Hand-over note, visit to a technical college.

The college wants a wheeled reception robot of human shape, with two arms and a face. It will greet visitors in the entrance hall and bring them drinks. The college's robotics workshop will run and repair it. They will order one a year.

**Route.** Indoors and dry, along a guide line already on the floor: a one-way loop with a 1:12 ramp and 5 mm door strips. It must halt for obstacles ahead and make at least 0.4 m/s on the flat.

**Size.** The narrowest opening is 1,100 mm clear. It parks in an alcove 1,100 mm deep and 1,550 mm high, arms in any pose. Its eyes must show over a 1,100 mm counter. Two people carry it upstairs, so 50 kg at most.

**Serving.** The drinks boards are 900 mm long and weigh 2 kg loaded. They lie across both forearms, 700 to 900 mm above the floor. The arms must also lift at least 40 degrees to gesture, and the head must turn at least 50 degrees each way.

**Power.** Four hours on a charge. They own 24 V lead-acid chargers (28.8 V, 2 A, 5.5 x 2.1 mm plug). One person must be able to change the batteries with the body covers in place.

**Visitors.** People will push it and lean on it. A 50 N push at 1.3 m height must not overturn it. 250 N down on the end of a forearm must not break the arm.

**Stopping.** The emergency stop must cut every drive even if the program hangs or any one contact sticks closed. It must then stand on the ramp, yet one person must be able to roll it away by hand, even with flat batteries.

**Price.** Aim for €9,000 in materials, bought parts and outside work.

We have the usual prototype shop: welding, woodwork, machining, electronics assembly, plastics forming and printing, sheet metal and painting. Foundries, moulders, platers, spring makers and laminators are within reach.

**Design reasoning**

**What the hall asks of the base**

The pushes and the ramp decide the base, so I start there. I budget 37 kg, but my tally of the pieces comes nearer 42.4 kg, so I calculate with 416 N. I estimate the centre of mass at 424 mm up and 16 mm behind the axle. A 50 N push at 1.3 m is 65 N m.

Two fixed driven wheels with castors fore and aft would hang in the air at the foot of a ramp. Springing the castors instead would let a tall body rock. I stand the chassis on four plain castors and spring the two driven wheels. They sit on a frame hinged 150 mm ahead of the axle. With the castors trailing, a 1:12 ramp foot asks the wheels to drop 17.6 x 340/551 = 11 mm. The frame's stops allow 12 down and 11 up.

Two springs press with 67 N each, 78 mm behind the hinge. That puts 134 x 78/150 = 70 N on the tyres, and the frame's own weight brings it to about 133 N. At a friction of 0.7 they grip with 93 N. The ramp needs 35 N plus rolling drag, say 47 N.

The castor places follow from the push. A rear pair mirroring the front one, 231 mm from the axle, would let the front castors lift at 416 x 0.195 - 133 x 0.211 = 53 N m, which is too early. I move the rear pair out to 320 mm, where that becomes about 78 N m. They then stand beyond the skirt's 660 mm rim, under its 880 mm bulge, in hooded arches. Each carries the body through an aluminium leg and a channel rail clamped under the lower deck.

**Driving and holding**

Each wheel, 150 mm in diameter, has a 60 W brushless motor with a 50:1 in-line gearhead. At 60 rpm it makes 0.47 m/s. The ramp takes 47 x 0.075/2 = 1.8 N m a wheel, against 8 N m rated. Right-angle gearheads would shorten the drive but cost more, so the motors lie back to back, each ending 3 mm short of the centre line. That sets the 560 mm track. A 12 mm shaft in two 6201 bearings carries the wheel, so the gearhead sees only torque.

A spring-applied brake on each motor gives 6 N m at the wheel: 12/0.075 = 160 N, more than the tyres can grip.

**Arms that people lean on**

The shoulder axis is 1,027 mm up and the elbow 283 mm below it, which puts the forearm's top near 770 mm. Each arm pitches from -10 to +45 degrees. Fully raised, half the board's load at the forearm's end asks 10 N x 0.42 m = 4.2 N m. The arm itself adds about 2.3 if it weighs 1.25 kg. A self-locking worm gearmotor gives 7 N m, so the margin is thin. A free-running gearmotor would need a brake, at more cost.

A leaning visitor must not break the worm. A friction coupling slips at 8 N m and the arm sinks until its hub meets two dogs on the bearing housing, at -12 degrees. There 250 N at the forearm's end has a 263 mm lever: 66 N m. On two dogs at 20 mm radius that is 1,650 N each, about 46 MPa. The arm's core is a bent 6061-T6 tube, 20 x 3. At the elbow it sees about 77 N m over 597 mm³, or 130 MPa. In the hub its cross hole leaves some 350 mm³: a nominal 190 MPa at most, against a yield of 240.

The forearms are aimed 5 and 13 degrees to the robot's right, so the right one loads its shaft furthest out. At the outer bearing 250 N x 161 mm over 170 mm³ gives 237 MPa, or up to 590 with a notch factor of 2.5, which is why the shafts are heat-treated 42CrMo4, which yields at 750. The outer bearing takes 250 x 190/29 = 1.6 kN, about half its static rating. The steel crossbars behind it take this bending and the 66 N m of twist together, which I leave to a test.

**Neck and face**

A metal-geared servo turns the head through 1:1 gears, ±60 degrees. Swinging a 1.5 kg head takes roughly 0.1 N m of the 1 N m available. Two 6004 bearings carry a hollow shaft, and the face cable goes up its 12 mm bore. Dot-matrix strips make the eyes, 1,297 mm up, and the mouth.

**Shells for one robot a year**

Moulds for injection are out of the question at this volume. Laminating the big shells means many hours of filling and sanding. Printing them means many joints. I vacuum-form them in 3 mm ABS, split on the middle plane so each half draws off its tool. Front and back share a shape, so skirt and torso need one tool each. Smaller covers and fittings are sintered in PA12, which needs no tool.

Plates and brackets are laser-cut and bent; hubs, housings and shafts are turned. The trunk is welded from 20 x 20 x 1.2 steel tube and painted.

**Power, stop and wiring**

Two 12 V, 12 Ah lead-acid blocks in series suit the college's chargers and cost less than lithium. They stand behind the axle in a printed nest, under a strap, and come out through a door in the rear skirt.

One stop button stands on the back and one on the chest, both 1,065 mm up. The robot drives forward, and a visitor ahead of it couldn't reach a button at the back. Each sits in a yellow pod bolted to the frame. The chest's pod is 21 mm longer, as the shield stands some 20 mm off the chest at the pod's lower edge. The buttons' contacts are in series, so either button does the whole stop. Its first contact drops the motor relay and applies the brakes. Its second opens the enable line of the four motor drivers and the servo's converter, so a welded relay changes nothing. Relay and brakes also need steady pulses from the program, so a hang drops both. A release button, fed ahead of the breaker and the low-voltage guard, lifts the brakes while held.

Three ultrasonic pairs look forward, and a line sensor sits under the front of the plate. The 24 V leads run down in the rear notches of a comb between the posts, signals in the front ones. The wheel motors' leads hang in free bows. The arms carry no wires.

**Building and servicing**

Castors and swing frame go on the base plate first, then the lower deck, the welded trunk, the neck and shoulder drives, the boards and both stop pods. Brakes and stop are tested with the shells off. Skirt, torso, arms and head follow, and the batteries go in last. Charging socket, breaker and brake release sit on a panel of their own, so the rear hatch comes off without a lead.

**Check against the brief**

- Opening 1,100 mm: met, 949 mm across skirt and right forearm.
- Alcove: met, about 940 mm deep at the worst arm pose and 1,380 high. The bumper must keep within the 1,100 - 880 = 220 mm left ahead of the skirt.
- Eyes over the counter: met, 1,297 mm.
- Mass 50 kg: met on the tally, 42.4 kg, which leaves 7.6 for the bumper, catches and levers; to be weighed.
- Speed: met, 0.47 m/s.
- Ramp: met on paper, 47 N of 93, and of some 62 at the foot, where the springs ease. The line sensor clears the level floor by only 10 mm, and the ramp's foot by about 4.
- Door strips: not met from a standstill; with a run-up, to be tested. The front castors carry about 163 N on 25 mm radius wheels. A loaded board some 280 mm ahead of the axle adds 20 x 620/551 = 23 N, so a square 5 mm edge asks 186 x 15/20 = 140 N from a standstill, more than the 93 N of grip. It needs a run-up, which a halt in the doorway takes away, or bevelled strips. May yours be bevelled at 1:4, which asks about 186/4 = 47 N?
- Halting for obstacles: not met without a contact bumper. The sensors are to be tested, as they look through holes in the shells. Nothing looks backward, so it drives forward only. The bumper at the front must open both stop channels and stay out of the sensors' beams; its give must be matched to the stopping distance.
- Board: not met without catches. Its height is met, and its length too, as the forearms' middles are at most 784 mm apart. The load is met with the forearms level, at 3.5 N m plus under 2.3 for the arm, of 7; fully raised it takes 6.5 of 7 N m on the arm's estimated weight, to be tested. Nothing locks the board to the arms. Each forearm needs a catch that holds it through a sudden stop, and lets it tilt and turn without coming loose while one arm sinks, to be tested with full glasses. The catches' weight comes on top of the 6.5 N m.
- Gestures: met, arms +45 degrees, head ±60.
- Four hours: to be tested. 288 Wh allows 72 W on average at best, nearer 60 at a four-hour discharge. Brakes, light strip and face can take 29 of that; drives and electronics must still be added up.
- Charger: met, 24 V system and matching socket.
- Battery change: met, four door screws and two strap screws.
- Push: to be tested. Forward I expect about 65 N before it goes over. Sideways it first rocks some 4 degrees, until a driven wheel takes the load.
- Lean: met on stress in the stop, the core and the shaft; the shoulder's bracket, the neck plate, the crossbars and the whole arm are to be tested.
- Stop: met by the circuit; to be tested. Holding: not met with a stuck contact. The 93 N of grip covers the ramp's 35, but one stuck contact can still leave the brakes lifted. With a stop button's first contact stuck, the program must drop them when the enable line opens; the release contact needs a second in series. Rolling by hand: not met with fully drained batteries. The brakes still lift after the low-voltage guard cuts off at 21.6 V, but batteries drained well below that, or taken out, leave them on; the push that it takes to turn the 50:1 gearheads is to be tested. The brakes need hand-release levers, worked by a spring-return pull at the rear panel; their room beside the motors has to be worked out.
- Price: not costed; the parts list has to be priced before release. Shared forming tools, lead-acid batteries, worm drives without brakes, in-line gearheads and a servo neck serve it.

The model that follows still lacks the bumper, the board catches, the brake levers and the second release contact. We won't release it for building until all four are in. The door strips wait for your answer.

design.py (build123d, millimetres) builds the pieces and their assembly, and ends with product, the parts list, where each made piece names the folder of its shop programs. Its other words: bodies: what moves as one, the first standing still; joins: how the copies of a body hold; joints: a tree, each at 0 in the pose drawn; holds_by: the pair that keeps a setting, or hand, or load; stops: copies that meet at the end of a range; couples: gears, screws, belts and cables; rolls: how it runs on the floor; springs: their two ends; cables: drawn only; order: each copy with the way it comes from, and how far; show: about six seconds of the product at work; along: threaded on before the wire is fixed; carries: the load of its use; yearly: how many are made in a year; spec: the ratings, loads, sizes and flows of such a product; drives: what moves each axis; tools: tool points with their payload. Part 1 of 4:

FILE: design.py
"""Wheeled reception and serving robot: two driven wheels, two pitching arms, a turning head."""

import functools
import math
from bisect import bisect

from build123d import *


sin, cos, tan = (lambda a, f=f: f(math.radians(a)) for f in (math.sin, math.cos, math.tan))

# ---- Holes for fasteners
CLEAR = {3: 3.4, 4: 4.5, 5: 5.5, 6: 6.6, 8: 9}  # ISO 273, medium
TAPPING_PILOT, TAPPING_CLEAR, INSERT_HOLE = 2.3, 3.2, 5  # for 2.9 tapping screws and M4 heat-set inserts
CLINCH = {3: (4.2, 6.3, 1.5), 5: (6.4, 8.7, 2), 6: (8.7, 11, 4)}  # self-clinching nuts: hole, body, height

WALL = 3
SEAM = 0.2  # each half ends so far short of the middle plane
GLUE = 0.1
RIM_R, RIM_Z, RIM_SLOPE = 330, 25, 45
SKIRT_RUNS = [(0, 42), (420, 11), (170, 34), (205, 41), (0, 270)]  # (radius, degrees) or (0, length), from the rim up
SKIRT_TOP = 532
RIM_SCREWS, RIM_SCREW_Z = [0, 72, 172, 188, 288], 46  # degrees from the front; the rear two, whose brackets are reached through the door
SONAR_PITCH, SONAR_CAN, SONAR_HOLE = 40, (16, 12), 19  # behind each hole sits a stock 16 mm transducer, on a lead of its own
LOW_SONAR_Z, LOW_SONAR_TURN, BELLY_SONAR_Z = 182, 19.5, 496
SPEAKER_Z, SPEAKER_RINGS, SPEAKER_HOLE = 410, [(0, 1), (12, 6), (24, 12)], 5
CLEAT_Z, CLEAT_Y, CLEAT = [260, 450], 14, (56, 24, 14)
SONAR_HOLDER, SPEAKER_FRAME, SPEAKER_CONE = (64, 26), (66, 66, 7), 58
DOOR_Z, DOOR_OPENING, DOOR_GAP, DOOR_LAP = 195, (290, 200, 25), 0.5, 12  # in the rear half, for batteries and fuses
DOOR_FRAME_T, DOOR_RIB_W, DOOR_RIB = 5, 8, 12
DOOR_SCREWS = [(x, DOOR_Z + z) for z in (-55, 55) for x in (-136, 136)]
ARCH = (102, 71, 8)  # over each rear castor, under the bulge: width, height above the floor, corner radius

# ---- Torso. Rows: height, half width, the crease's x and depth, depth of the front. The back repeats the front
TORSO_ROWS = [
    (558, 227, 196, 112, 221), (598, 215, 185, 107, 200), (645, 206, 176, 105, 183), (695, 202, 171, 104, 172),
    (750, 204, 173, 102, 166), (800, 213, 184, 98, 165), (855, 229, 205, 93, 166), (905, 250, 231, 88, 167),
    (945, 271, 255, 85, 166), (985, 287, 277, 82, 163), (1025, 293, 286, 80, 158), (1070, 283, 276, 77, 147),
    (1100, 262, 256, 73, 134), (1125, 231, 225, 67, 119), (1150, 190, 184, 60, 100), (1175, 145, 139, 52, 79),
]
CREASE_BLEND = 6
TORSO_TOP = 1150
HEM_TOP, HEM_Z, HEM_CREASE, HEM_GAP = 520, 508, 60, 1.5  # up to HEM_TOP the hem laps the skirt; it floats, and its gap takes up what the shells stray
V_TIP_Z, V_SLOPE, V_TIP_R = 303, 38, 12
HIP_X, HIP_R, HIP_SLOPE = 225, 20, 50
SHOULDER_Z, BOSS_X, BOSS_R, BOSS_LIP_R = 1027, 304, 66, 33
RIB_Z, RIB_PAD_X = {"chest": 900, "waist": 660}, 135
HATCH_Z, HATCH_OPENING, HATCH_LAP, HATCH_WELL = 780, (140, 200, 16), (15, 34), (116, 52, 12)

# ---- Chest shield
SHIELD_TOP, SHIELD_WALL, SHIELD_GLUE = 1120, 2, 0.2
SHIELD_RUNS = [(650, -12), (100, -83), (220, -25), (2000, -4)]  # from the top, clockwise; a last arc closes the tip
SHIELD_MIDDLE, SHIELD_FIELD, SHIELD_STEP, SHIELD_CROWN = 880, 0.86, 11, 8  # the raised field, as a share of the outline

# ---- Head. Its shells and the arms' are sintered nylon
HEAD = (188, 140, 113)  # half axes
HEAD_Z, HEAD_FLOOR = 1266, 1169
HEAD_SPLIT, HEAD_WALL, HEAD_BOSS, HEAD_SPIGOT, HEAD_THROAT, VISOR_LEDGE = 8, 2.5, 11, 6, 60, 6
VISOR_EDGE = [(0, 1345), (84, 1338), (135, 1326), (161, 1312), (171, 1292), (174, 1266), (170, 1240),
              (160, 1224), (138, 1215), (90, 1205), (0, 1200)]  # x and z, on the face
MATRIX, MATRIX_T, DOT = 32, 11, 3  # a stock 8 x 8 block on its board
EYE, MOUTH = (2, 50, 6), (4, 100, 12)  # blocks in a strip, width of its window, depth under the skin; the ends of each strip lie hidden, unlit
MATRIX_STRAP, MOUTH_STRAP_X, MATRIX_PILOT, MATRIX_CLEAR = (50, 8), 28, 1.7, 2.4
EYE_X, EYE_Z, MOUTH_Z = 77, 1297, 1231
HEAD_SCREWS = [(-150, 1266), (150, 1266), (-55, 1354), (55, 1354)]
HEAD_SLOT = 1  # the spigots' sockets and the screws' holes are so much longer than wide, as the halves shrink unequally
HEAD_POST_X, HEAD_POST_Y, HEAD_POST_Z = 38, -36, 1193
COLLAR_ROWS = [(1153, 101, 76), (1156, 96, 71), (1161, 93, 68), (1167, 94, 69)]  # height, half width, half depth
COLLAR_SPIGOT, COLLAR_THROAT, COLLAR_SLEEVE, COLLAR_SCREW_Z = 8, 50, 58, 1124
LID_LAND = 1  # the rim of the collar's lid stands upright so far, in place of a feather edge

# ---- Arms
ARM_X, ARM_OVAL, ARM_WALL = 369, (62, 42, 32), 2.5  # half width, half thickness, radius at the sides
ARM_TOP, UPPER_ARM, FOREARM, DOME = 23, 283, 335, 48
ELBOW_TURN, ELBOW_R = 86, 46
ARM_AIM = {1: -5, -1: -13}  # a cross screw through hub and core holds each forearm at its aim
CUFF, CUFF_RISE = 32, 1.5
BEAD, BEAD_RISE, BAND, BAND_AT, DOME_SOCKET = 3, 2, 9, 14, 14  # the raised seams at the elbow and the dome
CUFF_BEAD_RISE, DOME_LIP, DOME_LIP_RISE = 3, 5, 4.5  # the seam under the cuff, and the rolled lip round the dome
CORE_D, CORE_WALL, CORE_BEND, CORE_TOP, CORE_REACH, CORE_HOLE = 20, 3, 80, 12, 320, 6.2
DISC_AT, DISC_T, ARM_WINDOW, ARM_WINDOW_X, WEB_UP, DOME_SPIGOT, ELBOW_SPIGOT = [110, 295], 6, 30, 36, 40, 12, 5
BEND_ROWS = [(-64, 33, 0), (-45, 33, 0), (-27, 33, 0), (-8, 34, -2), (10, 33, -6), (25, 29, -12), (37, 19, -18), (43, 6, -21)]  # x, radius, drop
HUB_D = 36

# ---- Chassis: all
PLATE_Z, PLATE_T, PLATE_R = 22, 5, 321
PLATE_TOP = PLATE_Z + PLATE_T
SHEET = 3
# Plates and windows are (length, width, corner radius)
WHEEL_SLOT, CASTOR_HOLE, BATTERY_WINDOW = (48, 140, 8), 98, (80, 132, 15)
DRIVE_WINDOW, DRIVE_WINDOW_X = (150, 92, 10), 151  # the gearheads and the heads of their screws dip into these
SIDE_WINDOW_AT, SIDE_WINDOW_R, PLATE_RIM = (156, 84), 12, 18  # the inner corner of a window that follows the rim
END_WINDOWS = {-228: (80, 68, 15), 248: (170, 44, 15)}  # by their y
VENT, VENT_PITCH, VENTS, VENT_Y = (100, 8), 14, 13, -130  # too narrow for a finger
WHEEL_D, WHEEL_W, TRACK = 150, 40, 560
AXLE_Z = WHEEL_D / 2
CASTOR_D, CASTOR_H, CASTOR_TOP, CASTOR_TRAIL = 50, 66, 40, 20
CASTOR_X, FRONT_CASTOR_Y, REAR_CASTOR_Y = 130, -231, 320  # the rear pair stands out beyond the rim, on rails
CASTOR_POINTS = {f"{end} {side}": (s * CASTOR_X, y) for end, y in (("front", FRONT_CASTOR_Y), ("rear", REAR_CASTOR_Y))
                 for side, s in (("left", 1), ("right", -1))}
HOOD_D, HOOD_WALL = 99, 2
BRIDGE = (53, 28, 40)  # half the span, foot, width
STAY_END, RAIL, RAIL_WALL, RAIL_END = 21, 25, 2, 12  # the rails are channels 25 x 25 x 2, open downward
BATTERY, BATTERY_Y = (151, 98, 95), 130  # two 12 V 12 Ah blocks, side by side; they come out between the rear castors
BATTERY_X = BATTERY[1] / 2 + 0.1
# The blocks are sold to 2 mm either way. Foam at their sides, backs and tops takes that up: it is squeezed by 10 to 50%, as drawn by 30%
PAD, PAD_T, PAD_GAP, SIDE_PAD_Y = (80, 20, 3), 10, 7, 98
STRAP, STRAP_Y = (101, 19, 30), 156  # half the span, foot, width; it lies behind the deck, and comes out between the castors' legs
NEST_T, NEST_RIM, NEST_WALL, NEST_H, NEST_LEAD = 5, 6, 3, 22, 2
PILLAR_AF, PILLAR_H, PILLAR_THREAD, PILLAR_Y = 14, 150, 17, 100
PILLARS = [(x, y) for x in (-CASTOR_X, CASTOR_X) for y in (-PILLAR_Y, PILLAR_Y)]
LEG_H = PLATE_TOP + PILLAR_H - CASTOR_H - SHEET
DECK, DECK_Z, DECK_T = (390, 280, 70), PLATE_TOP + PILLAR_H + RAIL_WALL, 2
UPPER_DECK, UPPER_Z = (286, 226, 13), DECK_Z + DECK_T + PILLAR_H
DECK_WINDOW, DECK_WINDOW_Y, UPPER_WINDOW = (140, 90, 20), -10, (176, 130, 20)
UPPER_NOTCH, UPPER_SIDE_NOTCH = (190, 48, 20), (36, 140, 16)
BRACKET_HOLES_R, BRACKET_SLOT, BRACKET_W, BRACKET_TAB = (286, 304), 4, 20, 38  # the slots let the skirt find its place
LINE_SENSOR_Y, LINE_SENSOR_HOLES, LINE_SOCKET_X, LINE_SLOT = -285, [(-48, 0), (48, 0)], 27, (28, 10, 2)
STRIP_R, STRIP_W, STRIP_TURN, STRIP_GAP, STRIP_HOLE_R, GROMMET_D = PLATE_R, 8, -26, 350, 283, 12  # it ends short of the rear castors
STRIP_HOLE = (STRIP_HOLE_R * cos(STRIP_TURN), STRIP_HOLE_R * sin(STRIP_TURN))

# ---- Suspension. The chassis stands on four castors
# The springs give 67 N each, so that the driven wheels bear a third of the weight: they grip on a 1:12 ramp, and slip before a castor lifts.
# The wheels go 11 mm up or down. On the way down the springs ease to 25 N, so the righting moment grows as the body tilts
PIVOT_Y, PIVOT_Z, SWING_T, SWING_BAR = -150, 57, 8, 34
BEAM, BEAM_WALL, BEAM_Y, BEAM_HOLE = 25, 3, -72, 13
BUSH, BUSH_FLANGE, PIVOT_PLAY = (8, 10), (15, 1), 0.2  # bore, outside; diameter, thickness; end play of each side
PIVOT_SCREW = (10, 11, 13, 5.5)  # ISO 7379 8 x 10: shoulder, thread M6, head's diameter and height
LUG_W, LUG_TOP, LUG_L, LUG_HOLE = 36, 12, 30, (10, 20)
SPRING_X, SPRING_D, SPRING_WIRE, SPRING_COILS, SPRING_FREE, SPRING_L = 150, 22, 2.5, 8, 52, 42
SPRING_Z = PIVOT_Z + BEAM / 2
DROOP, BUMP = 7, 6.5  # the beam's travel to the post's collar and to the cap's nose
STEM_D, STEM_COLLAR, STEM_THREAD, CAP_NOSE, CAP_D, CAP_T = 10, 18, 14, 15.5, 24, 4

# ---- The bearing unit of wheels and shoulders. Z runs outboard from the face of its bracket, Y away from the foot: all
SHAFT_D, SHAFT_PLAY, SHAFT_START = 12, 0.03, -34
BEARING = (12, 32, 10)  # 6201-2RS, clearance C3
PRESS, JOURNAL = 0.02, 0.01  # bearing seats (N7) and pin holes are so much under size, and journals (m5) so much over
PIN_D, PIN_FIT, PIN_CLEAR, PILOT_PLAY = 6, 6.1, 6.3, 0.05
HOUSING_D, HOUSING_L, SPIGOT_D, SPIGOT_L, FLANGE_D, FLANGE_T, FLANGE_R = 40, 36, 38, 3, 64, 8, 26
SHOULDER_HOUSING_D, SHOULDER_FLANGE_D, SHOULDER_FLANGE_R = 46, 70, 29
FLANGE_HOLES, SHOULDER_HOLES = ([(r * cos(a), r * sin(a)) for a in (45, 135, 225, 315)] for r in (FLANGE_R, SHOULDER_FLANGE_R))
COLLAR_D, SEAT_Z, SEAT_L = 16, 40, 40  # the wheel or the arm's hub sits from SEAT_Z on
KEY_W, KEY_DEPTH, HUB_KEY, COUPLING_KEY = 4, 2.5, (28, SEAT_Z + 18), (28, -19)  # DIN 6885 A 4 x 4: length, place of the middle
CLIP_GROOVE, CLIP_T = 9, 1.1  # DIN 6799
VANE_Z, VANE_HUB, FLAG_R, FLAG_W = -17, 28, 46, 8
VANE_SPACER_D, VANE_SPACER_FLAT, VANE_SPACER_L = 20, 9, -VANE_Z - SPIGOT_L - CLIP_T  # from the clip to the vane
# Couplings: diameter, length, depths of the two bores, places of the two set screws. The shafts end short of the spider
COUPLING, COUPLING_Z = (30, 50, (18.5, 18.5), (8, 42)), -16  # jaw coupling of size 14, with long hubs
SLIP_COUPLING, SLIP_Z, SLIP_FLANGE, SLIP_TORQUE = (40, 78, (25, 33), (8, 72)), VANE_Z - SHEET, 63, 8  # size 19 on a friction torque limiter; N m
MOTOR_Z, WORM_Z, MOTOR_SHAFT, MOTOR_KEY = -80, -108, (10, 32), (3, 20, 6.2)  # the shaft's diameter, length; its key's width, length, top from the axis
BRACKET_T, BRACKET_FOOT, BRACKET_WIDE, BRACKET_DROP = 5, 50, 86, 48
FOOT_HOLE_X, FOOT_HOLES, FOOT_NOTCH = 35, (18, 42), (52, 44, 8)
# Four spacers, spigoted in reamed holes, carry each motor's plate in line with its bearings
SPACER_D, SPACER_HOLE, SPACER_SPIGOT, SPACER_THREAD = 10, 7, 3, 16
DRIVE_PLATE, WORM_PLATE, WORM_SPACERS = (84, 84, 7), (84, 70, 7), [(x, y) for x in (-35, 35) for y in (-27, 27)]
GEARHEAD, GEARHEAD_L, GEARHEAD_PILOT, DRIVE_L, BRAKE = 80, 55, 34, 105, (56, 32)
GEARHEAD_HOLES = [(47 * cos(a), 47 * sin(a)) for a in (45, 135, 225, 315)]  # PCD 94
WORM_BOX, WORM_AXIS, WORM_PILOT = (40, 58, 36), 20, 16
WORM_HOLES = [(x, y) for x in (-14, 14) for y in (-12, 28)]
POT_BODY, POT_ROTOR, POT_EARS, POT_HOLES = (42, 10), 28, (64, 10, 4), [(-27, 0), (27, 0)]
SHOULDER_RANGE, NECK_RANGE, OVERRUN = (-10, 45), (-60, 60), 2
# The arm's stop: two dogs on the housing stand in two gaps of the hub's flange, so a lean on the arm twists neither shaft nor key
DOG_TURN, DOG_L, DOG_BORE, HUB_FLANGE_T, HUB_GAP_L, GAP_ROOT, GAP_FILLET = 60, 10, 34, 7, 7.5, 26, 3.5
HUB_GAP_TURN = DOG_TURN + SHOULDER_RANGE[1] - SHOULDER_RANGE[0] + 2 * OVERRUN
SWITCH_R, SWITCH_H, SWITCH_HOLES = 53, 20, [(-9.5, 0), (9.5, 0)]
SWITCH_TURN = (SHOULDER_RANGE[1] - SHOULDER_RANGE[0]) / 2 + 5
SHOULDER_X, WHEEL_X = 252, (TRACK - WHEEL_W) / 2 - SEAT_Z
HUB_CORE = ARM_X - SHOULDER_X - SEAT_Z  # along the hub, to the core
HUB_L, HUB_BORE, HUB_SOCKET, HUB_LEAD, HUB_SCREW = HUB_CORE + 15, 17, CORE_D + 0.2, 1, 31
CROSS_Z, SET_Z = -6, 6  # from the shoulder's axis: the cross screw, and the set screw that takes up its play
FELT_T, FELT_SQUEEZE = 5, 1.5  # a ninth of its width

# ---- Frame: all
TUBE, TUBE_WALL, TUBE_R, POST_X, POST_Y = 20, 1.2, 2.5, 110, 55
POSTS = [(x, y) for x in (-POST_X, POST_X) for y in (-POST_Y, POST_Y)]
NECK_Z = SHOULDER_Z + BRACKET_DROP  # underside of the neck plate
POST_Z, POST_TOP = UPPER_Z + SHEET, NECK_Z - TUBE
FRAME_Y = POST_Y + TUBE / 2
RIVET_NUT = (7, 8, 11)  # M5, with a small countersunk head: shank, head, length
RIB_HALF, RIB_H, RIB_FOOT, RIB_WINDOW, RIB_WINDOW_Y = 146, 22, 10, 68, 112
RIB_HOLE = 6  # takes an M5 insert in a front rib, and clears the stud in the posts and in a rear rib
TORSO_CLEAT, TORSO_CLEAT_Z = (30, 36, 50), 720
COMB, COMB_T, COMB_Z, LANE = (2 * POST_X + TUBE, 46, 4), 5, RIB_Z["waist"] + TUBE / 2, 19  # signals run down in front of it, power behind
NECK_WINDOWS = {162: (70, 84, 12), -121: (152, 84, 12), 222: (34, 48, 8), -222: (34, 48, 8)}  # by their x
PANEL, PANEL_WINDOW, PANEL_Z, PANEL_BOLTS = (240, 190), (110, 70, 12), 780, (-75, 75)
BOARD, BOARD_CORNER, BOARD_Z, BOARD_T, STANDOFF, STANDOFF_D = (160, 110), 3, 812, 1.6, 10, 4.2
BOARD_HOLES = [(x, y) for x in (-75, 0, 75) for y in (-50, 50)]
SWITCH_PANEL, SWITCH_PANEL_Y, SWITCH_PANEL_Z = (73, 47, 60), 150, 720  # half the span, foot, width; its face
BUTTON_HOLE = 22.5  # IEC 60947-5-1, D22
CONTROLS = {"release": (0, BUTTON_HOLE), "breaker": (42, 12.5), "charge": (-42, 8.2)}  # x and hole
POD_D, POD_Y, POD_Z, POD_GAP = 56, 157, POST_TOP + TUBE / 2, 1  # the stop button's pod stands out between the shoulder blades
POD_EARS, POD_EAR_T, POD_BOLTS = (96, TUBE, 5), 6, [(-38, 0), (38, 0)]
FRONT_POD_Y = 178  # the second button's pod stands out of the chest shield, whose field is raised

# ---- Neck: all
NECK_BEARING = (20, 42, 12)  # 6004
NECK_BORE, NECK_SHOULDER, NECK_FLAT, NECK_FLAT_W = 12, 26, 9.5, 10
NECK_HOUSING, NECK_SPIGOT, NECK_FLANGE, NECK_H = 52, 50, 78, 60
NECK_HOLES = [(33 * cos(a), 33 * sin(a)) for a in (45, 135, 225, 315)]
STOP_R = 30
MODULE, TEETH, GEAR_W, BACKLASH, GEAR_DROP, GEAR_HUB = 2, 40, 10, 0.2, 24, 36
GEAR_Z, SERVO_X = NECK_Z - GEAR_DROP, MODULE * TEETH
GEAR_SCREW_Z = GEAR_W + 6
SERVO_CASE, SERVO_OFFSET = (40, 20, 38), 10
SERVO_HOLES = [(SERVO_OFFSET + x, y) for x in (-24, 24) for y in (-5, 5)]  # standard servo, 48 x 10
HORN_HOLES = [(7 * cos(a), 7 * sin(a)) for a in (0, 90, 180, 270)]
HEAD_PLATE_Z, HEAD_PLATE_T, HEAD_FLANGE, HEAD_FLANGE_T = 1180, 2, 46, 7
HEAD_PLATE_HOLES = [(18 * cos(a), 18 * sin(a)) for a in (90, 210, 330)]

# ---- Bought electric modules: length, width, height, and the places of their sockets: all
MODULES = {
    "Wheel driver": ((96, 60, 28), {"motor": (-34, 0), "supply": (0, 0), "signal": (34, 0)}),
    "Shoulder driver": ((50, 50, 22), {"motor": (-15, 0), "supply": (0, 0), "signal": (15, 0)}),
    "Converter": ((46, 32, 18), {"in": (-14, 0), "enable": (0, 0), "out": (14, -7), "out 2": (14, 7)}),
    "Fuse holder": ((44, 30, 22), {"in": (15, 0), "out": (-15, -7), "charge": (-15, 7)}),
    "Battery guard": ((58, 42, 20), {"in": (20, 0), "out": (-20, 0)}),
    "Relay": ((34, 30, 28), {"30": (-9, -8), "87": (-9, 8), "85": (9, -8), "86": (9, 8)}),
    "Terminal block": ((96, 22, 18), {k: (12 * k - 42, 0) for k in range(8)}),
    "Sound module": ((50, 34, 12), {"supply": (-16, 0), "signal": (0, 0), "speaker": (16, 0)}),
    "Radio module": ((38, 18, 8), {"signal": (8, 0)}),
}
EAR, SOCKET = 10, (10, 8, 6)
# The controller's plugs: place on the board, and type. Plugs that fit each other's sockets have their supplies on the same pins
PLUGS = {"left pot": (-60, 40, "XH 3"), "left limit 1": (-46, 40, "XH 3"), "left limit 2": (-32, 40, "XH 3"), "face": (-13, 40, "XH 5"),
         "servo": (13, 40, "XH 2"), "right limit 2": (32, 40, "XH 3"), "right limit 1": (46, 40, "XH 3"), "right pot": (60, 40, "XH 3"),
         "left brake": (-56, 19, "Micro-Fit 2"), "right brake": (-38, 19, "Micro-Fit 2"), "relay": (-20, 19, "Micro-Fit 2"),
         "stop": (2, 19, "Micro-Fit 5"), "release": (24, 19, "Micro-Fit 4"), "rails": (-68, 2, "Micro-Fit 3"),
         "supply": (-66, -19, "VH 2"), "radio": (66, 0, "PH 4"), "neck enable": (72, 10, "PH 2"), "sound": (66, -20, "XH 2"),
         "left wheel": (-61, -40, "PH 5"), "left shoulder": (-45, -40, "XH 5"), "left sonar": (-29, -40, "XH 3"),
         "belly sonar": (-15, -40, "XH 3"), "line": (7, -40, "XH 8"), "right sonar": (29, -40, "XH 3"),
         "right shoulder": (45, -40, "XH 5"), "right wheel": (61, -40, "PH 5")}

LOW, HIGH = (Align.CENTER, Align.CENTER, Align.MIN), (Align.CENTER, Align.CENTER, Align.MAX)
CUT, COMMON = Mode.SUBTRACT, Mode.INTERSECT


# ======== Outlines and outer bodies

def chain(start, heading, runs, inset=0):
    """Tangent lines and arcs in XY, as (start, middle, end) points; inset moves them to their left."""
    at, found = Vector(*start), []
    left = lambda a: Vector(-sin(a), cos(a))
    for radius, amount in runs:
        if radius:
            signed = math.copysign(radius, amount)
            centre = at + left(heading) * signed
            found.append([centre - left(heading + amount * k / 2) * (signed - inset) for k in range(3)])
            heading += amount
            at = centre - left(heading) * signed
        else:
            way = Vector(cos(heading), sin(heading)) * amount
            found.append([at + way * k / 2 + left(heading) * inset for k in range(3)])
            at += way
    return found


def edge_of(a, middle, b):
    return Edge.make_line(a, b) if (middle - (a + b) / 2).length < 1e-6 else Edge.make_three_point_arc(a, middle, b)


def skirt_line(inset):
    return [edge_of(*run) for run in chain((RIM_R - 20 / tan(RIM_SLOPE), RIM_Z - 20), RIM_SLOPE,
                                           [(0, 20 / sin(RIM_SLOPE) + SKIRT_RUNS[0][1]), *SKIRT_RUNS[1:]], inset)]


@functools.cache
def skirt_point(z, inset=0):
    """Radius of the skirt at height z, and the slope of its wall there."""
    edge = next(e for e in skirt_line(inset) if (e @ 1).Y >= z)
    low, high = 0, 1
    for _ in range(30):
        t = (low + high) / 2
        low, high = (t, high) if (edge @ t).Y < z else (low, t)
    return (edge @ t).X, math.degrees(math.atan2((edge % t).Y, (edge % t).X))


def on_skirt(turn, z, level=False):
    """A place on the skirt, turn degrees from the front: Z points out of it, Y up along it."""
    radius, slope = skirt_point(z)
    return Rot(0, 0, turn) * Pos(0, -radius, z) * Rot(90 if level else 180 - slope, 0, 0)


@functools.cache
def skirt_body(inset, start=0, sweep=360):
    """The skirt as a full solid, inset under its skin, over sweep degrees from start (0 is the front)."""
    line = skirt_line(inset)
    a, b = line[0] @ 0, line[-1] @ 1
    section = Face(Wire([*line, *Wire.make_polygon([b, (0, b.Y), (0, a.Y), a], close=False).edges()]))
    return Solid.revolve(Rot(0, 0, start - 90) * Rot(90, 0, 0) * section, sweep, Axis.Z)


@functools.cache
def torso_row(z):
    """Half width, crease and front depth at height z: round where the hem lies on the skirt, smooth through the rows above."""
    if z <= HEM_TOP:
        r = skirt_point(z, -WALL - HEM_GAP)[0]
        return r, r * sin(HEM_CREASE), r * cos(HEM_CREASE), r
    rows = [(HEM_TOP - 1, *torso_row(HEM_TOP - 1)), (HEM_TOP, *torso_row(HEM_TOP)), *TORSO_ROWS]
    k = min(bisect([r[0] for r in rows], z), len(rows) - 1) - 1
    rate = lambda i, j: (rows[i + 1][j] - rows[i][j]) / (rows[i + 1][0] - rows[i][0])

    def slope(i, j):
        if i == len(rows) - 1:
            return rate(i - 1, j)
        before, after = rows[i][0] - rows[i - 1][0], rows[i + 1][0] - rows[i][0]
        return (rate(i - 1, j) * after + rate(i, j) * before) / (before + after)

    h = rows[k + 1][0] - rows[k][0]
    t = (z - rows[k][0]) / h
    return tuple((1 + 2 * t) * (1 - t) ** 2 * rows[k][j] + t * (1 - t) ** 2 * h * slope(k, j) + t * t * (3 - 2 * t) * rows[k + 1][j] + t * t * (t - 1) * h * slope(k + 1, j) for j in range(1, 5))


def torso_circles(z):
    """Centre and radius of the front panel's arc and of the flank's arc."""
    a, c, d, b = torso_row(z)
    front, flank = (c * c + (b - d) ** 2) / (2 * (b - d)), (d * d + (a - c) ** 2) / (2 * (a - c))
    return (Vector(0, front - b), front), (Vector(a - flank, 0), flank)


def torso_quarter(z):
    """Points and normals from the middle of the front, over the blended crease, to the seam."""
    a, c, d, b = torso_row(z)
    crease = Vector(c, -d)
    (front, big), (flank, small) = torso_circles(z)
    n = (crease - front).normalized().rotate(Axis.Z, -math.degrees(CREASE_BLEND / big))
    m = (crease - flank).normalized().rotate(Axis.Z, math.degrees(CREASE_BLEND / small))
    p, q, mean = front + n * big, flank + m * small, (n + m).normalized()
    return [(Vector(0, -b), Vector(0, -1)), (p, n), ((p + q) / 2 + mean * ((q - p).length / 2 * tan(n.get_angle(m) / 4)), mean), (q, m),
            (Vector(a, 0), Vector(1, 0))]


def torso_section(z, inset):
    """The outline at height z, inset square to the sloping wall."""
    quarter = []
    for k in range(5):
        source = z
        for _ in range(3):
            (point, normal), (above, _), (below, _) = (torso_quarter(source + dz)[k] for dz in (0, 1, -1))
            lean = math.atan(normal.dot(below - above) / 2)
            source = z + inset * math.sin(lean)
        quarter.append(torso_quarter(source)[k][0] - normal * (inset * math.cos(lean)))
    side = [*((p.X, p.Y) for p in quarter[1:]), *((p.X, -p.Y) for p in quarter[-2::-1])]
    ring = [*side, *((-x, -y) for x, y in side), side[0]]
    return Wire([Edge.make_three_point_arc(*((x, y, z) for x, y in ring[k:k + 3])) for k in range(0, len(ring) - 1, 2)])


@functools.cache
def torso_body(inset):
    """The torso as a full solid, inset under its skin."""
    return Solid.make_loft([torso_section(z, inset) for z in range(270, 1171, 15)])


def chest_y(x, z):
    centre, radius = torso_circles(z)[0]
    return centre.Y - math.sqrt(radius ** 2 - x * x)


def outward(surface, x, z):
    """The unit normal of a front surface y = surface(x, z)."""
    return Vector((surface(x + 1, z) - surface(x - 1, z)) / 2, -1, (surface(x, z + 1) - surface(x, z - 1)) / 2).normalized()


def on_surface(surface, x, z):
    """A place on a front surface: Z points out of it, X stays level."""
    normal = outward(surface, x, z)
    return Plane((x, surface(x, z), z), x_dir=Vector(0, 0, 1).cross(normal), z_dir=normal).location


def on_back(x, z):
    return Rot(0, 0, 180) * on_surface(chest_y, x, z)


def boss_body(inset, side):
    """The round root of a shoulder, with the lip that the arm's hub passes through."""
    start, runs, steep, blend = (BOSS_X - 48, -BOSS_R - 2), [(0, 20), (24, 62)], 12 + 62, 5
    cone = (-BOSS_LIP_R - chain(start, 12, runs)[-1][2].Y - blend * (1 - cos(steep))) / sin(steep)
    line = chain(start, 12, [*runs, (0, cone), (blend, -steep), (0, 14)], inset)
    a, b = line[0][0], line[-1][2]
    section = Face(Wire([*(edge_of(*run) for run in line), *Wire.make_polygon([b, (b.X, 0), (a.X, 0), a], close=False).edges()]))
    return Pos(0, 0, SHOULDER_Z) * Rot(0, 90 - 90 * side, 0) * Solid.revolve(Rot(180, 0, 0) * section, 360, Axis.X)


@functools.cache
def torso_with_bosses(inset):
    return torso_body(inset).fuse(boss_body(inset, 1), boss_body(inset, -1))


@functools.cache
def torso_half():
    """The formed shell that the front and the back are both trimmed from."""
    with BuildPart() as shell:
        with Locations((0, -SEAM, V_TIP_Z - 10)):
            Box(2 * BOSS_X, 500, TORSO_TOP - V_TIP_Z + 10, align=(Align.CENTER, Align.MAX, Align.MIN))
        add(torso_with_bosses(0), mode=COMMON)
        add(torso_with_bosses(WALL), mode=CUT)
    return shell.part


def shield_runs():
    half = chain((0, SHIELD_TOP), 0, SHIELD_RUNS)
    rest = 180 + sum(turn for _, turn in SHIELD_RUNS)
    runs = [*SHIELD_RUNS, (half[-1][2].X / sin(rest), -2 * rest), *SHIELD_RUNS[::-1]]
    top = SHIELD_RUNS[0]
    return chain((half[0][2].X, half[0][2].Y), top[1], [*runs[1:-1], (top[0], 2 * top[1])])


@functools.cache
def shield_rays():
    points = [edge_of(*run) @ (k / 40) - Vector(0, SHIELD_MIDDLE) for run in shield_runs() for k in range(40)]
    rays = sorted((math.atan2(p.X, p.Y), p.length) for p in points)
    return [(rays[-1][0] - 2 * math.pi, rays[-1][1]), *rays, (rays[0][0] + 2 * math.pi, rays[0][1])]


def shield_y(x, z):
    """The shield's back: it lies on the chest at its border, and its centre is raised by a step and a crown."""
    angle, rays = math.atan2(x, z - SHIELD_MIDDLE), shield_rays()
    k = bisect(rays, (angle, 0))
    (a, r), (b, s) = rays[k - 1], rays[k]
    out = math.hypot(x, z - SHIELD_MIDDLE) / (r + (s - r) * (angle - a) / (b - a)) / SHIELD_FIELD
    t = min(max((1 - out) / 0.22, 0), 1)
    crown = max(1 - (x / 200) ** 2 - ((z - 950) / 220) ** 2, 0)
    return chest_y(x, z) + SHIELD_GLUE / outward(chest_y, x, z).Y - t * t * (3 - 2 * t) * (SHIELD_STEP + SHIELD_CROWN * crown)


def shield_rows():
    """Points of the shield's back, row by row; they run on past its outline."""
    halves = [(z, 245 - 135 * ((z - 1020) / 320) ** 2) for z in range(710, 1145, 10)]
    return [[(x, shield_y(x, z), z) for x in (half * k / 20 for k in range(-20, 21))] for z, half in halves]


def shield_slab():
    sections = []
    for row in shield_rows():
        a, b = (Edge.make_spline([Vector(x, y + lift / outward(shield_y, x, z).Y, z) for x, y, z in row], parameters=list(range(len(row))))
                for lift in (SHIELD_WALL, 0))
        sections.append(Wire([a, Edge.make_line(a @ 1, b @ 1), b, Edge.make_line(b @ 0, a @ 0)]))
    return Solid.make_loft(sections)


def egg(a, b, c):
    """An ellipsoid with its poles on Y."""
    return (Rot(90, 0, 0) * Solid.make_sphere(1, Plane.XY.rotated((0, 0, -90)))).transform_geometry(Matrix([[a, 0, 0, 0], [0, b, 0, 0], [0, 0, c, 0], [0, 0, 0, 1]]))


@functools.cache
def head_body(inset):
    return Pos(0, 0, HEAD_Z) * egg(*(half - inset for half in HEAD))


def face_y(x, z):
    return -HEAD[1] * math.sqrt(1 - (x / HEAD[0]) ** 2 - ((z - HEAD_Z) / HEAD[2]) ** 2)


@functools.cache
def visor_cone(grow):
    """The visor's edge, drawn out from behind the face so that it cuts the wall nearly square."""
    apex, ring = Vector(0, 70, HEAD_Z), [*VISOR_EDGE, *((-x, z) for x, z in VISOR_EDGE[-2:0:-1])]
    rays = [Vector(x, face_y(x, z), z) - apex for x, z in ring]
    rays = [Vector(r.X / -r.Y * (1 + grow / 130), -1, r.Z / -r.Y * (1 + grow / 85)) for r in rays]
    return Solid.make_loft([Wire([Edge.make_spline([apex + r * far for r in rays], periodic=True)]) for far in (70, 230)], ruled=True)


def oval_runs(inset=0):
    a, b, side = ARM_OVAL
    crown = ((a - side) ** 2 + b * b - side * side) / (2 * (b - side))
    half = math.degrees(math.atan2(crown - b, a - side))
    return chain((a - side + side * cos(half), -side * sin(half)), 90 - half, [(side, 2 * half), (crown, 180 - 2 * half)] * 2, inset)


def oval(inset=0):
    """The section of the arms."""
    return Face(Wire([edge_of(*run) for run in oval_runs(inset)]))


# Places on an arm, whose origin is where its upright axis crosses the shoulder's; each Z points on along the arm
ELBOW_LEAD = ELBOW_R * tan(ELBOW_TURN / 2)
ELBOW_AXIS = Axis((0, -ELBOW_R, ELBOW_LEAD - UPPER_ARM), (-1, 0, 0))


def along_upper_arm(far):
    return Plane((0, 0, -far), x_dir=(1, 0, 0), z_dir=(0, 0, -1)).location


def along_forearm(far):
    return Pos(0, 0, -UPPER_ARM) * Rot(180 - ELBOW_TURN, 0, 0) * Pos(0, 0, far)


MITRE = Pos(ELBOW_AXIS.position) * Rot(180 - ELBOW_TURN / 2, 0, 0) * Pos(0, -ELBOW_R, 0)

# The dot-matrix strips lie behind the visor's windows, each under one or two straps
EYES = [on_surface(face_y, side * EYE_X, EYE_Z) * Pos(0, 0, -EYE[2]) for side in (-1, 1)]
MATRICES = [*((eye, EYE) for eye in EYES), (on_surface(face_y, 0, MOUTH_Z) * Pos(0, 0, -MOUTH[2]), MOUTH)]
MATRIX_STRAPS = [place * Pos(0, 0, -MATRIX_T) * Rot(180, 0, 0)
                 for place in (*EYES, *(MATRICES[2][0] * Pos(side * MOUTH_STRAP_X, 0) for side in (-1, 1)))]
MATRIX_HOLES = [(0, side * (MATRIX_STRAP[0] - MATRIX_STRAP[1]) / 2) for side in (-1, 1)]
LOW_SONARS = [on_skirt(side * LOW_SONAR_TURN, LOW_SONAR_Z, level=True) * Pos(0, 0, 1) for side in (-1, 1)]
BELLY_SONAR = on_skirt(0, BELLY_SONAR_Z, level=True) * Pos(0, 0, -2)
SONAR_CANS = [(side * SONAR_PITCH / 2, 0) for side in (-1, 1)]
SPEAKER = on_skirt(180, SPEAKER_Z)
SPEAKER_HOLES = [SPEAKER * Pos(r * cos(360 * k / n), r * sin(360 * k / n)) for r, n in SPEAKER_RINGS for k in range(n)]
RIM_PLACES = [on_skirt(turn, RIM_SCREW_Z) for turn in RIM_SCREWS]
DOOR_PLACES = [on_skirt(180 + math.degrees(math.asin(x / skirt_point(z)[0])), z) for x, z in DOOR_SCREWS]
BACK_PLACES = [on_back(x, z) for z in RIB_Z.values() for x in (-RIB_PAD_X, RIB_PAD_X)]
HATCH_PLACES = [on_back(0, z) for z in RIB_Z.values()]


def cleat_place(turn, z, way=1):
    return on_skirt(turn + way * math.degrees(CLEAT_Y / skirt_point(z)[0]), z)


CLEAT_PLACES = [cleat_place(90 * side, z, side) for z in CLEAT_Z for side in (1, -1)]


def drill(places, d, depth=30, above=15):
    """Holes along the places' Z, in the part being built."""
    with Locations(*(place * Pos(0, 0, above) for place in places)):
        Cylinder(d / 2, depth + above, align=HIGH, mode=CUT)


# ======== Shells

def skirt_half(start):
    with BuildPart() as shell:
        add(skirt_body(0, start, 180))
        add(skirt_body(WALL, start - 10, 200), mode=CUT)
        with Locations(Rot(0, 0, start + 90) * Pos(0, -SEAM, RIM_Z)):
            Box(1000, 500, SKIRT_TOP - RIM_Z, align=(Align.CENTER, Align.MAX, Align.MIN), mode=COMMON)
    return shell.part


# The shells' holes by diameter
BELLY_HOLES = [BELLY_SONAR * Pos(*can) for can in SONAR_CANS]
SKIRT_FRONT_HOLES = {CLEAR[6]: [place for place in RIM_PLACES if place.position.Y < 0],
                     SONAR_HOLE: [*(sonar * Pos(*can) for sonar in LOW_SONARS for can in SONAR_CANS), *BELLY_HOLES]}
SKIRT_REAR_HOLES = {CLEAR[6]: [place for place in RIM_PLACES if place.position.Y > 0], CLEAR[4]: CLEAT_PLACES,
                    SPEAKER_HOLE: SPEAKER_HOLES}
TORSO_BACK_HOLES = {CLEAR[4]: [*BACK_PLACES, *HATCH_PLACES]}


def make_skirt_front():
    with BuildPart() as part:
        add(skirt_half(-90))
        for d, places in SKIRT_FRONT_HOLES.items():
            drill(places, d, above=25)
    return part.part


def doorway(grow):
    """The door's opening, grown all round and drawn out backward."""
    w, h, r = DOOR_OPENING
    with BuildSketch(Plane.XZ.offset(-RIM_R / 2), mode=Mode.PRIVATE) as outline:
        with Locations((0, DOOR_Z)):
            RectangleRounded(w + 2 * grow, h + 2 * grow, r + grow)
    return extrude(outline.sketch, -RIM_R, mode=Mode.PRIVATE)


def behind_door(inset):
    return skirt_body(inset, 140, 80)


def make_skirt_rear():
    with BuildPart() as part:
        add(skirt_half(90))
        add(doorway(0), mode=CUT)
        with BuildSketch(Plane.XZ):
            with GridLocations(2 * CASTOR_X, 0, 2, 1):
                RectangleRounded(ARCH[0], 2 * ARCH[1], ARCH[2])
        extrude(amount=-500, mode=CUT)
        for d, places in SKIRT_REAR_HOLES.items():
            drill(places, d)
    return part.part


def make_service_door():
    """It lies flush in the skirt, on its frame."""
    with BuildPart() as part:
        add(doorway(-DOOR_GAP))
        add(behind_door(0), mode=COMMON)
        add(behind_door(WALL), mode=CUT)
        drill(DOOR_PLACES, CLEAR[4])
    return part.part


def hem_outline():
    """The V of the front hem with its hip corners, in x and z, from the robot's right to its left."""
    half = [(V_TIP_R, V_SLOPE), (0, (HIP_X - V_TIP_R * sin(V_SLOPE)) / cos(V_SLOPE)), (HIP_R, HIP_SLOPE - V_SLOPE), (0, 120)]
    end = chain((0, V_TIP_Z), 0, half)[-1][2]
    return chain((-end.X, end.Y), -HIP_SLOPE, [*half[:0:-1], (V_TIP_R, 2 * V_SLOPE), *half[1:]])


def make_torso_front():
    hem = hem_outline()
    a, b = hem[0][0], hem[-1][2]
    with BuildPart() as part:
        add(torso_half())
        with BuildSketch(Plane.XZ):
            add(Face(Wire([*(edge_of(*run) for run in hem), *Wire.make_polygon([b, (b.X, 200), (a.X, 200), a], close=False).edges()])))
        extrude(amount=500, both=True, mode=CUT)
        drill(BELLY_HOLES, SONAR_HOLE, above=25)
        drill([ON_FRONT_POD], POD_D + 2 * POD_GAP, 60, 30)
    return part.part


def make_torso_back():
    with BuildPart() as part:
        add(torso_half().rotate(Axis.Z, 180))
        split(bisect_by=Plane.XY.offset(HEM_Z))
        with BuildSketch(Plane.XZ):
            with Locations((0, HATCH_Z)):
                RectangleRounded(*HATCH_OPENING)
            with Locations((0, POD_Z)):
                Circle(POD_D / 2 + POD_GAP)
        extrude(amount=-300, mode=CUT)
        for d, places in TORSO_BACK_HOLES.items():
            drill(places, d, 10)
    return part.part


def make_chest_shield():
    with BuildPart() as part:
        with BuildSketch(Plane.XZ.offset(40)):
            add(Face(Wire([edge_of(*run) for run in shield_runs()])))
        extrude(amount=180, dir=(0, -1, 0))
        add(shield_slab(), mode=COMMON)
        drill([ON_FRONT_POD], POD_D + 2 * POD_GAP, 60, 30)
    return part.part


COLLAR_SCREW = Pos(0, NECK_HOUSING / 2 + 8, COLLAR_SCREW_Z) * Rot(-90, 0, 0)


def make_neck_collar():
    """The collar, on a lid that closes the top of the formed torso. Its sleeve is set for height on the neck's housing."""
    with BuildPart() as part:
        seat, lid = TORSO_TOP + GLUE, COLLAR_ROWS[0][0]
        rim, top = (Face(torso_section(z, 0.3)) for z in (seat + LID_LAND, lid))
        loft([rim, top], ruled=True)
        extrude(rim, LID_LAND, (0, 0, -1))
        for z, a, b in COLLAR_ROWS:
            with BuildSketch(Plane.XY.offset(z)):
                Ellipse(a, b)
        loft()
        extrude(Face(torso_section(seat, WALL + 0.5)), COLLAR_SPIGOT, (0, 0, -1))
        extrude(Face(torso_section(seat, WALL + 3)), COLLAR_SPIGOT, (0, 0, -1), mode=CUT)
        with BuildSketch(Plane.XY.offset(TORSO_TOP)):
            Ellipse(COLLAR_ROWS[2][1] - 3, COLLAR_ROWS[2][2] - 3)
        extrude(amount=COLLAR_ROWS[-1][0] - 2.5 - TORSO_TOP, mode=CUT)
        rod(COLLAR_SLEEVE, COLLAR_SCREW_Z - 10, COLLAR_ROWS[-1][0] - 1)
        with Locations(COLLAR_SCREW):
            Cylinder(6, 8, align=HIGH)
        rod(NECK_HOUSING + 0.4, COLLAR_SCREW_Z - 10, TORSO_TOP, mode=CUT)
        drill([Pos(0, 0, COLLAR_ROWS[-1][0])], COLLAR_THROAT)
        drill([COLLAR_SCREW], INSERT_HOLE, 10, 1)
    return part.part


def head_shell(side, extras):
    """One half of the head: the wall, a flat floor, and the given bosses clipped to the skin."""
    with BuildPart() as room:
        add(head_body(HEAD_WALL))
        split(bisect_by=Plane.XY.offset(HEAD_FLOOR + HEAD_WALL))
        add(extras, mode=CUT)
    with BuildPart() as shell:
        add(head_body(0))
        with Locations((0, HEAD_SPLIT + side * 0.05, HEAD_FLOOR)):
            Box(400, 200, 300, align=(Align.CENTER, Align.MIN if side > 0 else Align.MAX, Align.MIN), mode=COMMON)
        add(room.part, mode=CUT)
        drill([Pos(0, HEAD_SPLIT / 2, HEAD_FLOOR)], HEAD_THROAT, 5, 10)
    return shell.part


HEAD_SCREW_PLACES = [Pos(x, HEAD_SPLIT, z) * Rot(-90, 0, 0) for x, z in HEAD_SCREWS]
HEAD_POST_PLACES = [Pos(side * HEAD_POST_X, HEAD_POST_Y, HEAD_POST_Z) * Rot(-90, 0, 0) for side in (-1, 1)]


def head_bosses(start, length):
    """The screw bosses at the seam, each with a web to the wall."""
    with BuildPart() as bosses:
        with BuildSketch(Plane.XZ.offset(-start)):
            for x, z in HEAD_SCREWS:
                with Locations(Location((x, z), math.degrees(math.atan2((z - HEAD_Z) / HEAD[2] ** 2, x / HEAD[0] ** 2)))):
                    Circle(HEAD_BOSS / 2)
                    Rectangle(60, 3, align=(Align.MIN, Align.CENTER))
        extrude(amount=-length)
    return bosses.part


def head_slots(width, depth):
    """A slot at each screw of the seam, in the part being built. All point to the head's middle, so the halves centre on each other."""
    with BuildSketch(Plane.XZ.offset(-HEAD_SPLIT), mode=Mode.PRIVATE) as slots:
        for x, z in HEAD_SCREWS:
            with Locations((x, z)):
                SlotCenterToCenter(HEAD_SLOT, width, rotation=math.degrees(math.atan2(z - HEAD_Z, x)))
    extrude(slots.sketch, depth, both=True, mode=CUT)


def make_head_front():
    with BuildPart() as inside:
        add(head_bosses(HEAD_SPLIT - 20, 25))
        with Locations(*((side * HEAD_POST_X, HEAD_POST_Y, HEAD_FLOOR - 5) for side in (-1, 1))):
            Box(14, 16, HEAD_POST_Z + 12 - HEAD_FLOOR, align=(Align.CENTER, Align.MAX, Align.MIN))
            Box(4, 80, HEAD_POST_Z - HEAD_FLOOR, align=(Align.CENTER, Align.MAX, Align.MIN))  # a web from each post to the chin
        add(visor_cone(VISOR_LEDGE) - head_body(2 * HEAD_WALL + GLUE))  # the ledge that the visor lies on
    with BuildPart() as part:
        add(head_shell(-1, inside.part))
        add(visor_cone(0) - head_body(HEAD_WALL + GLUE), mode=CUT)
        add(visor_cone(-VISOR_LEDGE), mode=CUT)
        drill(HEAD_SCREW_PLACES, TAPPING_PILOT, 14, 1)
        head_slots(HEAD_SPIGOT + 0.4, 2.5)
        drill(HEAD_POST_PLACES, INSERT_HOLE, 11, 1)
    return part.part


def make_head_back():
    with BuildPart() as part:
        add(head_shell(1, head_bosses(HEAD_SPLIT - 5, 150)))
        with Locations(*(place * Pos(0, 0, 1) for place in HEAD_SCREW_PLACES)):
            Cylinder(HEAD_SPIGOT / 2, 3, align=HIGH)
        head_slots(TAPPING_CLEAR, 5)
        drill([place * Pos(0, 0, 4) for place in HEAD_SCREW_PLACES], 7, 0, 150)
    return part.part


def make_visor():
    screws = [strap * Pos(*hole) for strap in MATRIX_STRAPS for hole in MATRIX_HOLES]
    with BuildPart() as frames:
        for place, (blocks, _, _) in MATRICES:
            with Locations(place * Pos(0, 0, -MATRIX_T)):
                Box(blocks * MATRIX + 5, MATRIX + 5, 25, align=LOW)
        with Locations(*screws):
            Cylinder(3.5, 25, align=HIGH)
    with BuildPart() as part:
        add(head_body(0))
        add(visor_cone(-0.3), mode=COMMON)
        add(head_body(HEAD_WALL) - frames.part, mode=CUT)
        for place, (blocks, wide, _) in MATRICES:
            with Locations(place):
                Box(blocks * MATRIX + 0.5, MATRIX + 0.5, 20, align=HIGH, mode=CUT)
                Box(wide, MATRIX - 1, 20, align=LOW, mode=CUT)
        drill(screws, MATRIX_PILOT, 8, 1)
    return part.part


def make_matrix_strap():
    with BuildPart() as part:
        with BuildSketch():
            SlotOverall(*MATRIX_STRAP, rotation=90)
        extrude(amount=SHEET)
        holes(MATRIX_HOLES, MATRIX_CLEAR)
    return part.part

def bend_body(inset):
    rows = [(x - inset * (1 if r < 20 else -0.2 if k == 0 else 0), max(r - inset * (0.6 if r < 20 else 1), 2), z)
            for k, (x, r, z) in enumerate(BEND_ROWS)]
    return Solid.make_loft([Wire([Edge.make_circle(r, Plane((x, 0, z), x_dir=(0, 0, -1), z_dir=(1, 0, 0)))]) for x, r, z in rows])


def arm_run(inset, start, length):
    return Solid.extrude(start * oval(inset), (start * Pos(0, 0, length)).position - start.position)


def elbow_half(inset, start):
    return Solid.revolve(start * oval(inset), ELBOW_TURN / 2, ELBOW_AXIS)


def elbow_spigot():
    """It lines the forearm up with the upper arm."""
    with BuildPart(mode=Mode.PRIVATE) as spigot:
        add(arm_run(ARM_WALL - 1, Location(), -BEAD))
        add(arm_run(ARM_WALL + 0.3, Location(), ELBOW_SPIGOT))
        chamfer(spigot.edges().group_by(Axis.Z)[-1], 0.6)
        add(arm_run(2 * ARM_WALL - 0.2, Pos(0, 0, -BEAD), BEAD + ELBOW_SPIGOT), mode=CUT)
    return MITRE * spigot.part


def make_upper_arm():
    straight = UPPER_ARM - ELBOW_LEAD
    with BuildPart() as part:
        add(arm_run(0, along_upper_arm(ARM_TOP + CUFF), straight - ARM_TOP - CUFF))
        add(arm_run(-CUFF_RISE, along_upper_arm(ARM_TOP), CUFF))
        fillet(part.edges().group_by(Axis.Z)[-1], 3)
        add(arm_run(-CUFF_BEAD_RISE, along_upper_arm(ARM_TOP + CUFF - BEAD), BEAD))
        add(elbow_half(0, along_upper_arm(straight)))
        add(arm_run(-BEAD_RISE, MITRE, -BEAD))
        add(arm_run(ARM_WALL, along_upper_arm(ARM_TOP + 4), straight - ARM_TOP - 4), mode=CUT)
        add(elbow_half(ARM_WALL, along_upper_arm(straight)), mode=CUT)
        add(elbow_spigot())
        add(arm_run(ARM_WALL - 1, along_upper_arm(straight - WEB_UP), 4))
        with Locations(along_upper_arm(ARM_TOP + 1), along_upper_arm(straight - WEB_UP - 16)):
            Cylinder(CORE_D / 2 + 3, 20, align=LOW)
        drill([along_upper_arm(ARM_TOP)], CORE_D + 0.3, 1, straight - ARM_TOP - 30)
        drill([along_upper_arm(straight - WEB_UP + 2) * Pos(x, 0) for x in (-ARM_WINDOW_X, ARM_WINDOW_X)], ARM_WINDOW, 5, 5)
    return part.part


def make_forearm():
    with BuildPart() as part:
        add(arm_run(0, along_forearm(ELBOW_LEAD), FOREARM - ELBOW_LEAD))
        add(elbow_half(0, MITRE))
        add(arm_run(-BEAD_RISE, MITRE, BEAD))
        add(arm_run(-CUFF_RISE, along_forearm(ELBOW_LEAD + BAND_AT), BAND))
        add(arm_run(-BEAD_RISE, along_forearm(FOREARM - DOME_SOCKET), DOME_SOCKET))
        lip = arm_run(-DOME_LIP_RISE, Location(), -DOME_LIP)
        add(along_forearm(FOREARM) * lip.fillet(2, lip.edges().filter_by(GeomType.CIRCLE)))
        add(arm_run(ARM_WALL, along_forearm(ELBOW_LEAD), FOREARM - ELBOW_LEAD), mode=CUT)
        add(elbow_half(ARM_WALL, MITRE), mode=CUT)
        add(arm_run(ARM_WALL - 1, along_forearm(DISC_AT[0] - 3), 3) - arm_run(ARM_WALL + 3, along_forearm(DISC_AT[0] - 4), 5))  # seat of the inner disc
    return part.part


def make_end_dome():
    """About Z, on its seat; the spigot goes into the forearm."""
    a, b, _ = ARM_OVAL
    with BuildPart() as part:
        add(Rot(90, 0, 0) * egg(a, DOME - 6, b).moved(Pos(0, 6, 0)))
        split(bisect_by=Plane.XY)
        add(arm_run(ARM_WALL + 0.15, Location(), -DOME_SPIGOT))
        chamfer(part.edges().group_by(Axis.Z)[0], 0.8)
        add(arm_run(2 * ARM_WALL + 0.5, Pos(0, 0, 3), -DOME_SPIGOT - 4), mode=CUT)
        add((Rot(90, 0, 0) * egg(a - ARM_WALL, DOME - 6 - ARM_WALL, b - ARM_WALL).moved(Pos(0, 6, 0))).split(Plane.XY.offset(3)), mode=CUT)
    return part.part


# ======== Features that many pieces share

def holes(points, d, z=0, depth=30, above=15):
    drill([Pos(x, y, z) for x, y in points], d, depth, above)


def turned(*profile):
    """Revolves the outline (diameter, z) about Z, in the part being built."""
    with BuildSketch(Plane.XZ, mode=Mode.PRIVATE) as section:
        Polygon(*((d / 2, z) for d, z in profile), align=None)
    revolve(section.sketch, Axis.Z)


def block(size, at, mode=Mode.ADD):
    """A box that stands on the point at."""
    with Locations(at):
        Box(*size, align=LOW, mode=mode)


def rod(d, start, end, at=(0, 0), mode=Mode.ADD):
    with Locations((*at, min(start, end))):
        Cylinder(d / 2, abs(end - start), align=LOW, mode=mode)


def blind(place, d, depth, core):
    """A tapped hole at its major diameter, with the drill's run-on below it."""
    drill([place], d, depth, 1)
    drill([place], core, depth + 4, 1)


def hat(half, foot, width, height, t):
    leg = (0, height - 3 * t)
    return Plane.XZ, (-half - foot, 0), 0, [(0, foot - 2 * t), (2 * t, 90), leg, (t, -90), (0, 2 * (half - t)), (t, -90), leg, (2 * t, 90),
                                            (0, foot - 2 * t)], t, width


def half_hat(half, foot, width, height, t, end):
    _, start, heading, runs, _, _ = hat(half, foot, width, height, t)
    return Plane.XZ, start, heading, [*runs[:4], (0, half - t + end)], t, width


def angle(top, drop, foot, width, t=BRACKET_T):
    """Its leg stands across a shaft, with its outboard face on z = 0; its foot points inboard."""
    return (Plane((0, 0, 0), x_dir=(0, 0, -1), z_dir=(1, 0, 0)), (0, top), -90,
            [(0, top + drop - 2 * t), (2 * t, 90), (0, foot - 2 * t)], t, width)


BRACKET_START = BRACKET_HOLES_R[0] - 9
BRACKET_CORNER = RIM_R - WALL / sin(RIM_SLOPE) + (PLATE_TOP - RIM_Z) / tan(RIM_SLOPE) - 0.15
BRACKET_LEAD = 2 * SHEET * tan(RIM_SLOPE / 2)
# Bent sheet: the plane of the profile, its start, heading and runs along one face, thickness, width. All inside radii are one thickness
FOLDS = {
    "pivot lug": angle(LUG_TOP, PIVOT_Z - PLATE_TOP, LUG_L, LUG_W),
    "shoulder bracket": angle(SWITCH_R + 7, BRACKET_DROP, BRACKET_FOOT, BRACKET_WIDE),
    "castor bridge": hat(*BRIDGE, CASTOR_H - PLATE_TOP, SHEET),
    "castor stay": half_hat(*BRIDGE, CASTOR_H - PLATE_TOP, SHEET, STAY_END),
    "switch panel": hat(*SWITCH_PANEL, SWITCH_PANEL_Y - FRAME_Y - DECK_T, DECK_T),
    "battery strap": hat(*STRAP, BATTERY[2] + PAD_GAP - NEST_T, SHEET),
    "skirt bracket": (Plane((0, 0, 0), x_dir=(0, -1, 0), z_dir=(-1, 0, 0)), (BRACKET_START, PLATE_TOP), 0,
                      [(0, BRACKET_CORNER - BRACKET_LEAD - BRACKET_START), (2 * SHEET, RIM_SLOPE),
                       (0, BRACKET_TAB - BRACKET_LEAD)], SHEET, BRACKET_W),
    "head plate": (Plane.YZ, (HEAD_POST_Y, HEAD_POST_Z + 8), -90,
                   [(0, HEAD_POST_Z + 8 - HEAD_PLATE_Z - 2 * HEAD_PLATE_T), (2 * HEAD_PLATE_T, 90),
                    (0, 28 - HEAD_POST_Y - 2 * HEAD_PLATE_T)], HEAD_PLATE_T, 2 * HEAD_POST_X + 16),
}


def folded(name):
    plane, start, heading, runs, t, width = FOLDS[name]
    a, b = chain(start, heading, runs), chain(start, heading, runs, t)
    section = Face(Wire([*(edge_of(*run) for run in a + b), Edge.make_line(a[0][0], b[0][0]), Edge.make_line(a[-1][2], b[-1][2])]))
    return Solid.extrude(plane.offset(-width / 2) * section, plane.z_dir * width)


# ======== Places

SIDES = (1, -1)  # the robot's left, its right
FLIP = Rot(180, 0, 0)
WHEELS = [Plane((s * WHEEL_X, 0, AXLE_Z), x_dir=(0, s, 0), z_dir=(s, 0, 0)).location for s in SIDES]
SHOULDERS = [Plane((s * SHOULDER_X, 0, SHOULDER_Z), x_dir=(0, -s, 0), z_dir=(s, 0, 0)).location for s in SIDES]
UNITS = WHEELS + SHOULDERS
SWINGS = [Pos(x, 0, 0) * WHEELS[0] * Pos(0, 0, -SWING_T) for x in (0, SWING_T - 2 * WHEEL_X)]
BUSHES = [Plane((s * (WHEEL_X - SWING_T), PIVOT_Y, PIVOT_Z), x_dir=(0, s, 0), z_dir=(s, 0, 0)).location for s in SIDES]
LUGS = [bush * Pos(0, 0, -BUSH_FLANGE[1] - PIVOT_PLAY) for bush in BUSHES]
SPRINGS = [Pos(s * SPRING_X, BEAM_Y, 0) for s in SIDES]
SHOULDER_FOOT = [Pos(s * FOOT_HOLE_X, -BRACKET_DROP, -z) * Rot(90, 0, 0) for z in FOOT_HOLES for s in SIDES]
LUG_FOOT = [Pos(s * LUG_HOLE[0], PLATE_TOP - PIVOT_Z, -LUG_HOLE[1]) * Rot(90, 0, 0) for s in SIDES]
SHOULDER_FEET = [unit * foot for unit in SHOULDERS for foot in SHOULDER_FOOT]
LUG_FEET = [lug * foot for lug in LUGS for foot in LUG_FOOT]
SWITCHES = [Rot(0, 0, s * SWITCH_TURN) * Pos(0, SWITCH_R, -BRACKET_T) * Rot(0, 180, 0) for s in SIDES]
POT = Pos(0, 0, -BRACKET_T) * Rot(0, 180, 0)
ARMS = [Pos(s * ARM_X, 0, SHOULDER_Z) * Rot(0, 0, ARM_AIM[s]) for s in SIDES]
CASTORS = [Pos(x, y, 0) for x, y in CASTOR_POINTS.values()]
BRIDGES = [Pos(x, y, PLATE_TOP) * Rot(0, 0, math.degrees(math.atan2(y, x)) + 90) for x, y in CASTOR_POINTS.values() if y < 0]
STAYS = [Pos(s * CASTOR_X, REAR_CASTOR_Y, PLATE_TOP) * Rot(0, 0, 90) for s in SIDES]
RAILS = [Pos(s * CASTOR_X, 0, DECK_Z) * Rot(0, 0, 90) * FLIP for s in SIDES]
BATTERIES = [Pos(s * BATTERY_X, BATTERY_Y, PLATE_TOP) * Rot(0, 0, 90) for s in SIDES]
ON_STRAP = Pos(0, STRAP_Y, PLATE_TOP)
BRIDGE_HOLES = [(s * (BRIDGE[0] + BRIDGE[1] - 10), t * (BRIDGE[2] / 2 - 10)) for s in SIDES for t in SIDES]
STAY_HOLES = BRIDGE_HOLES[2:]
STRAP_HOLES = [(s * (STRAP[0] + STRAP[1] - 7), 0) for s in SIDES]
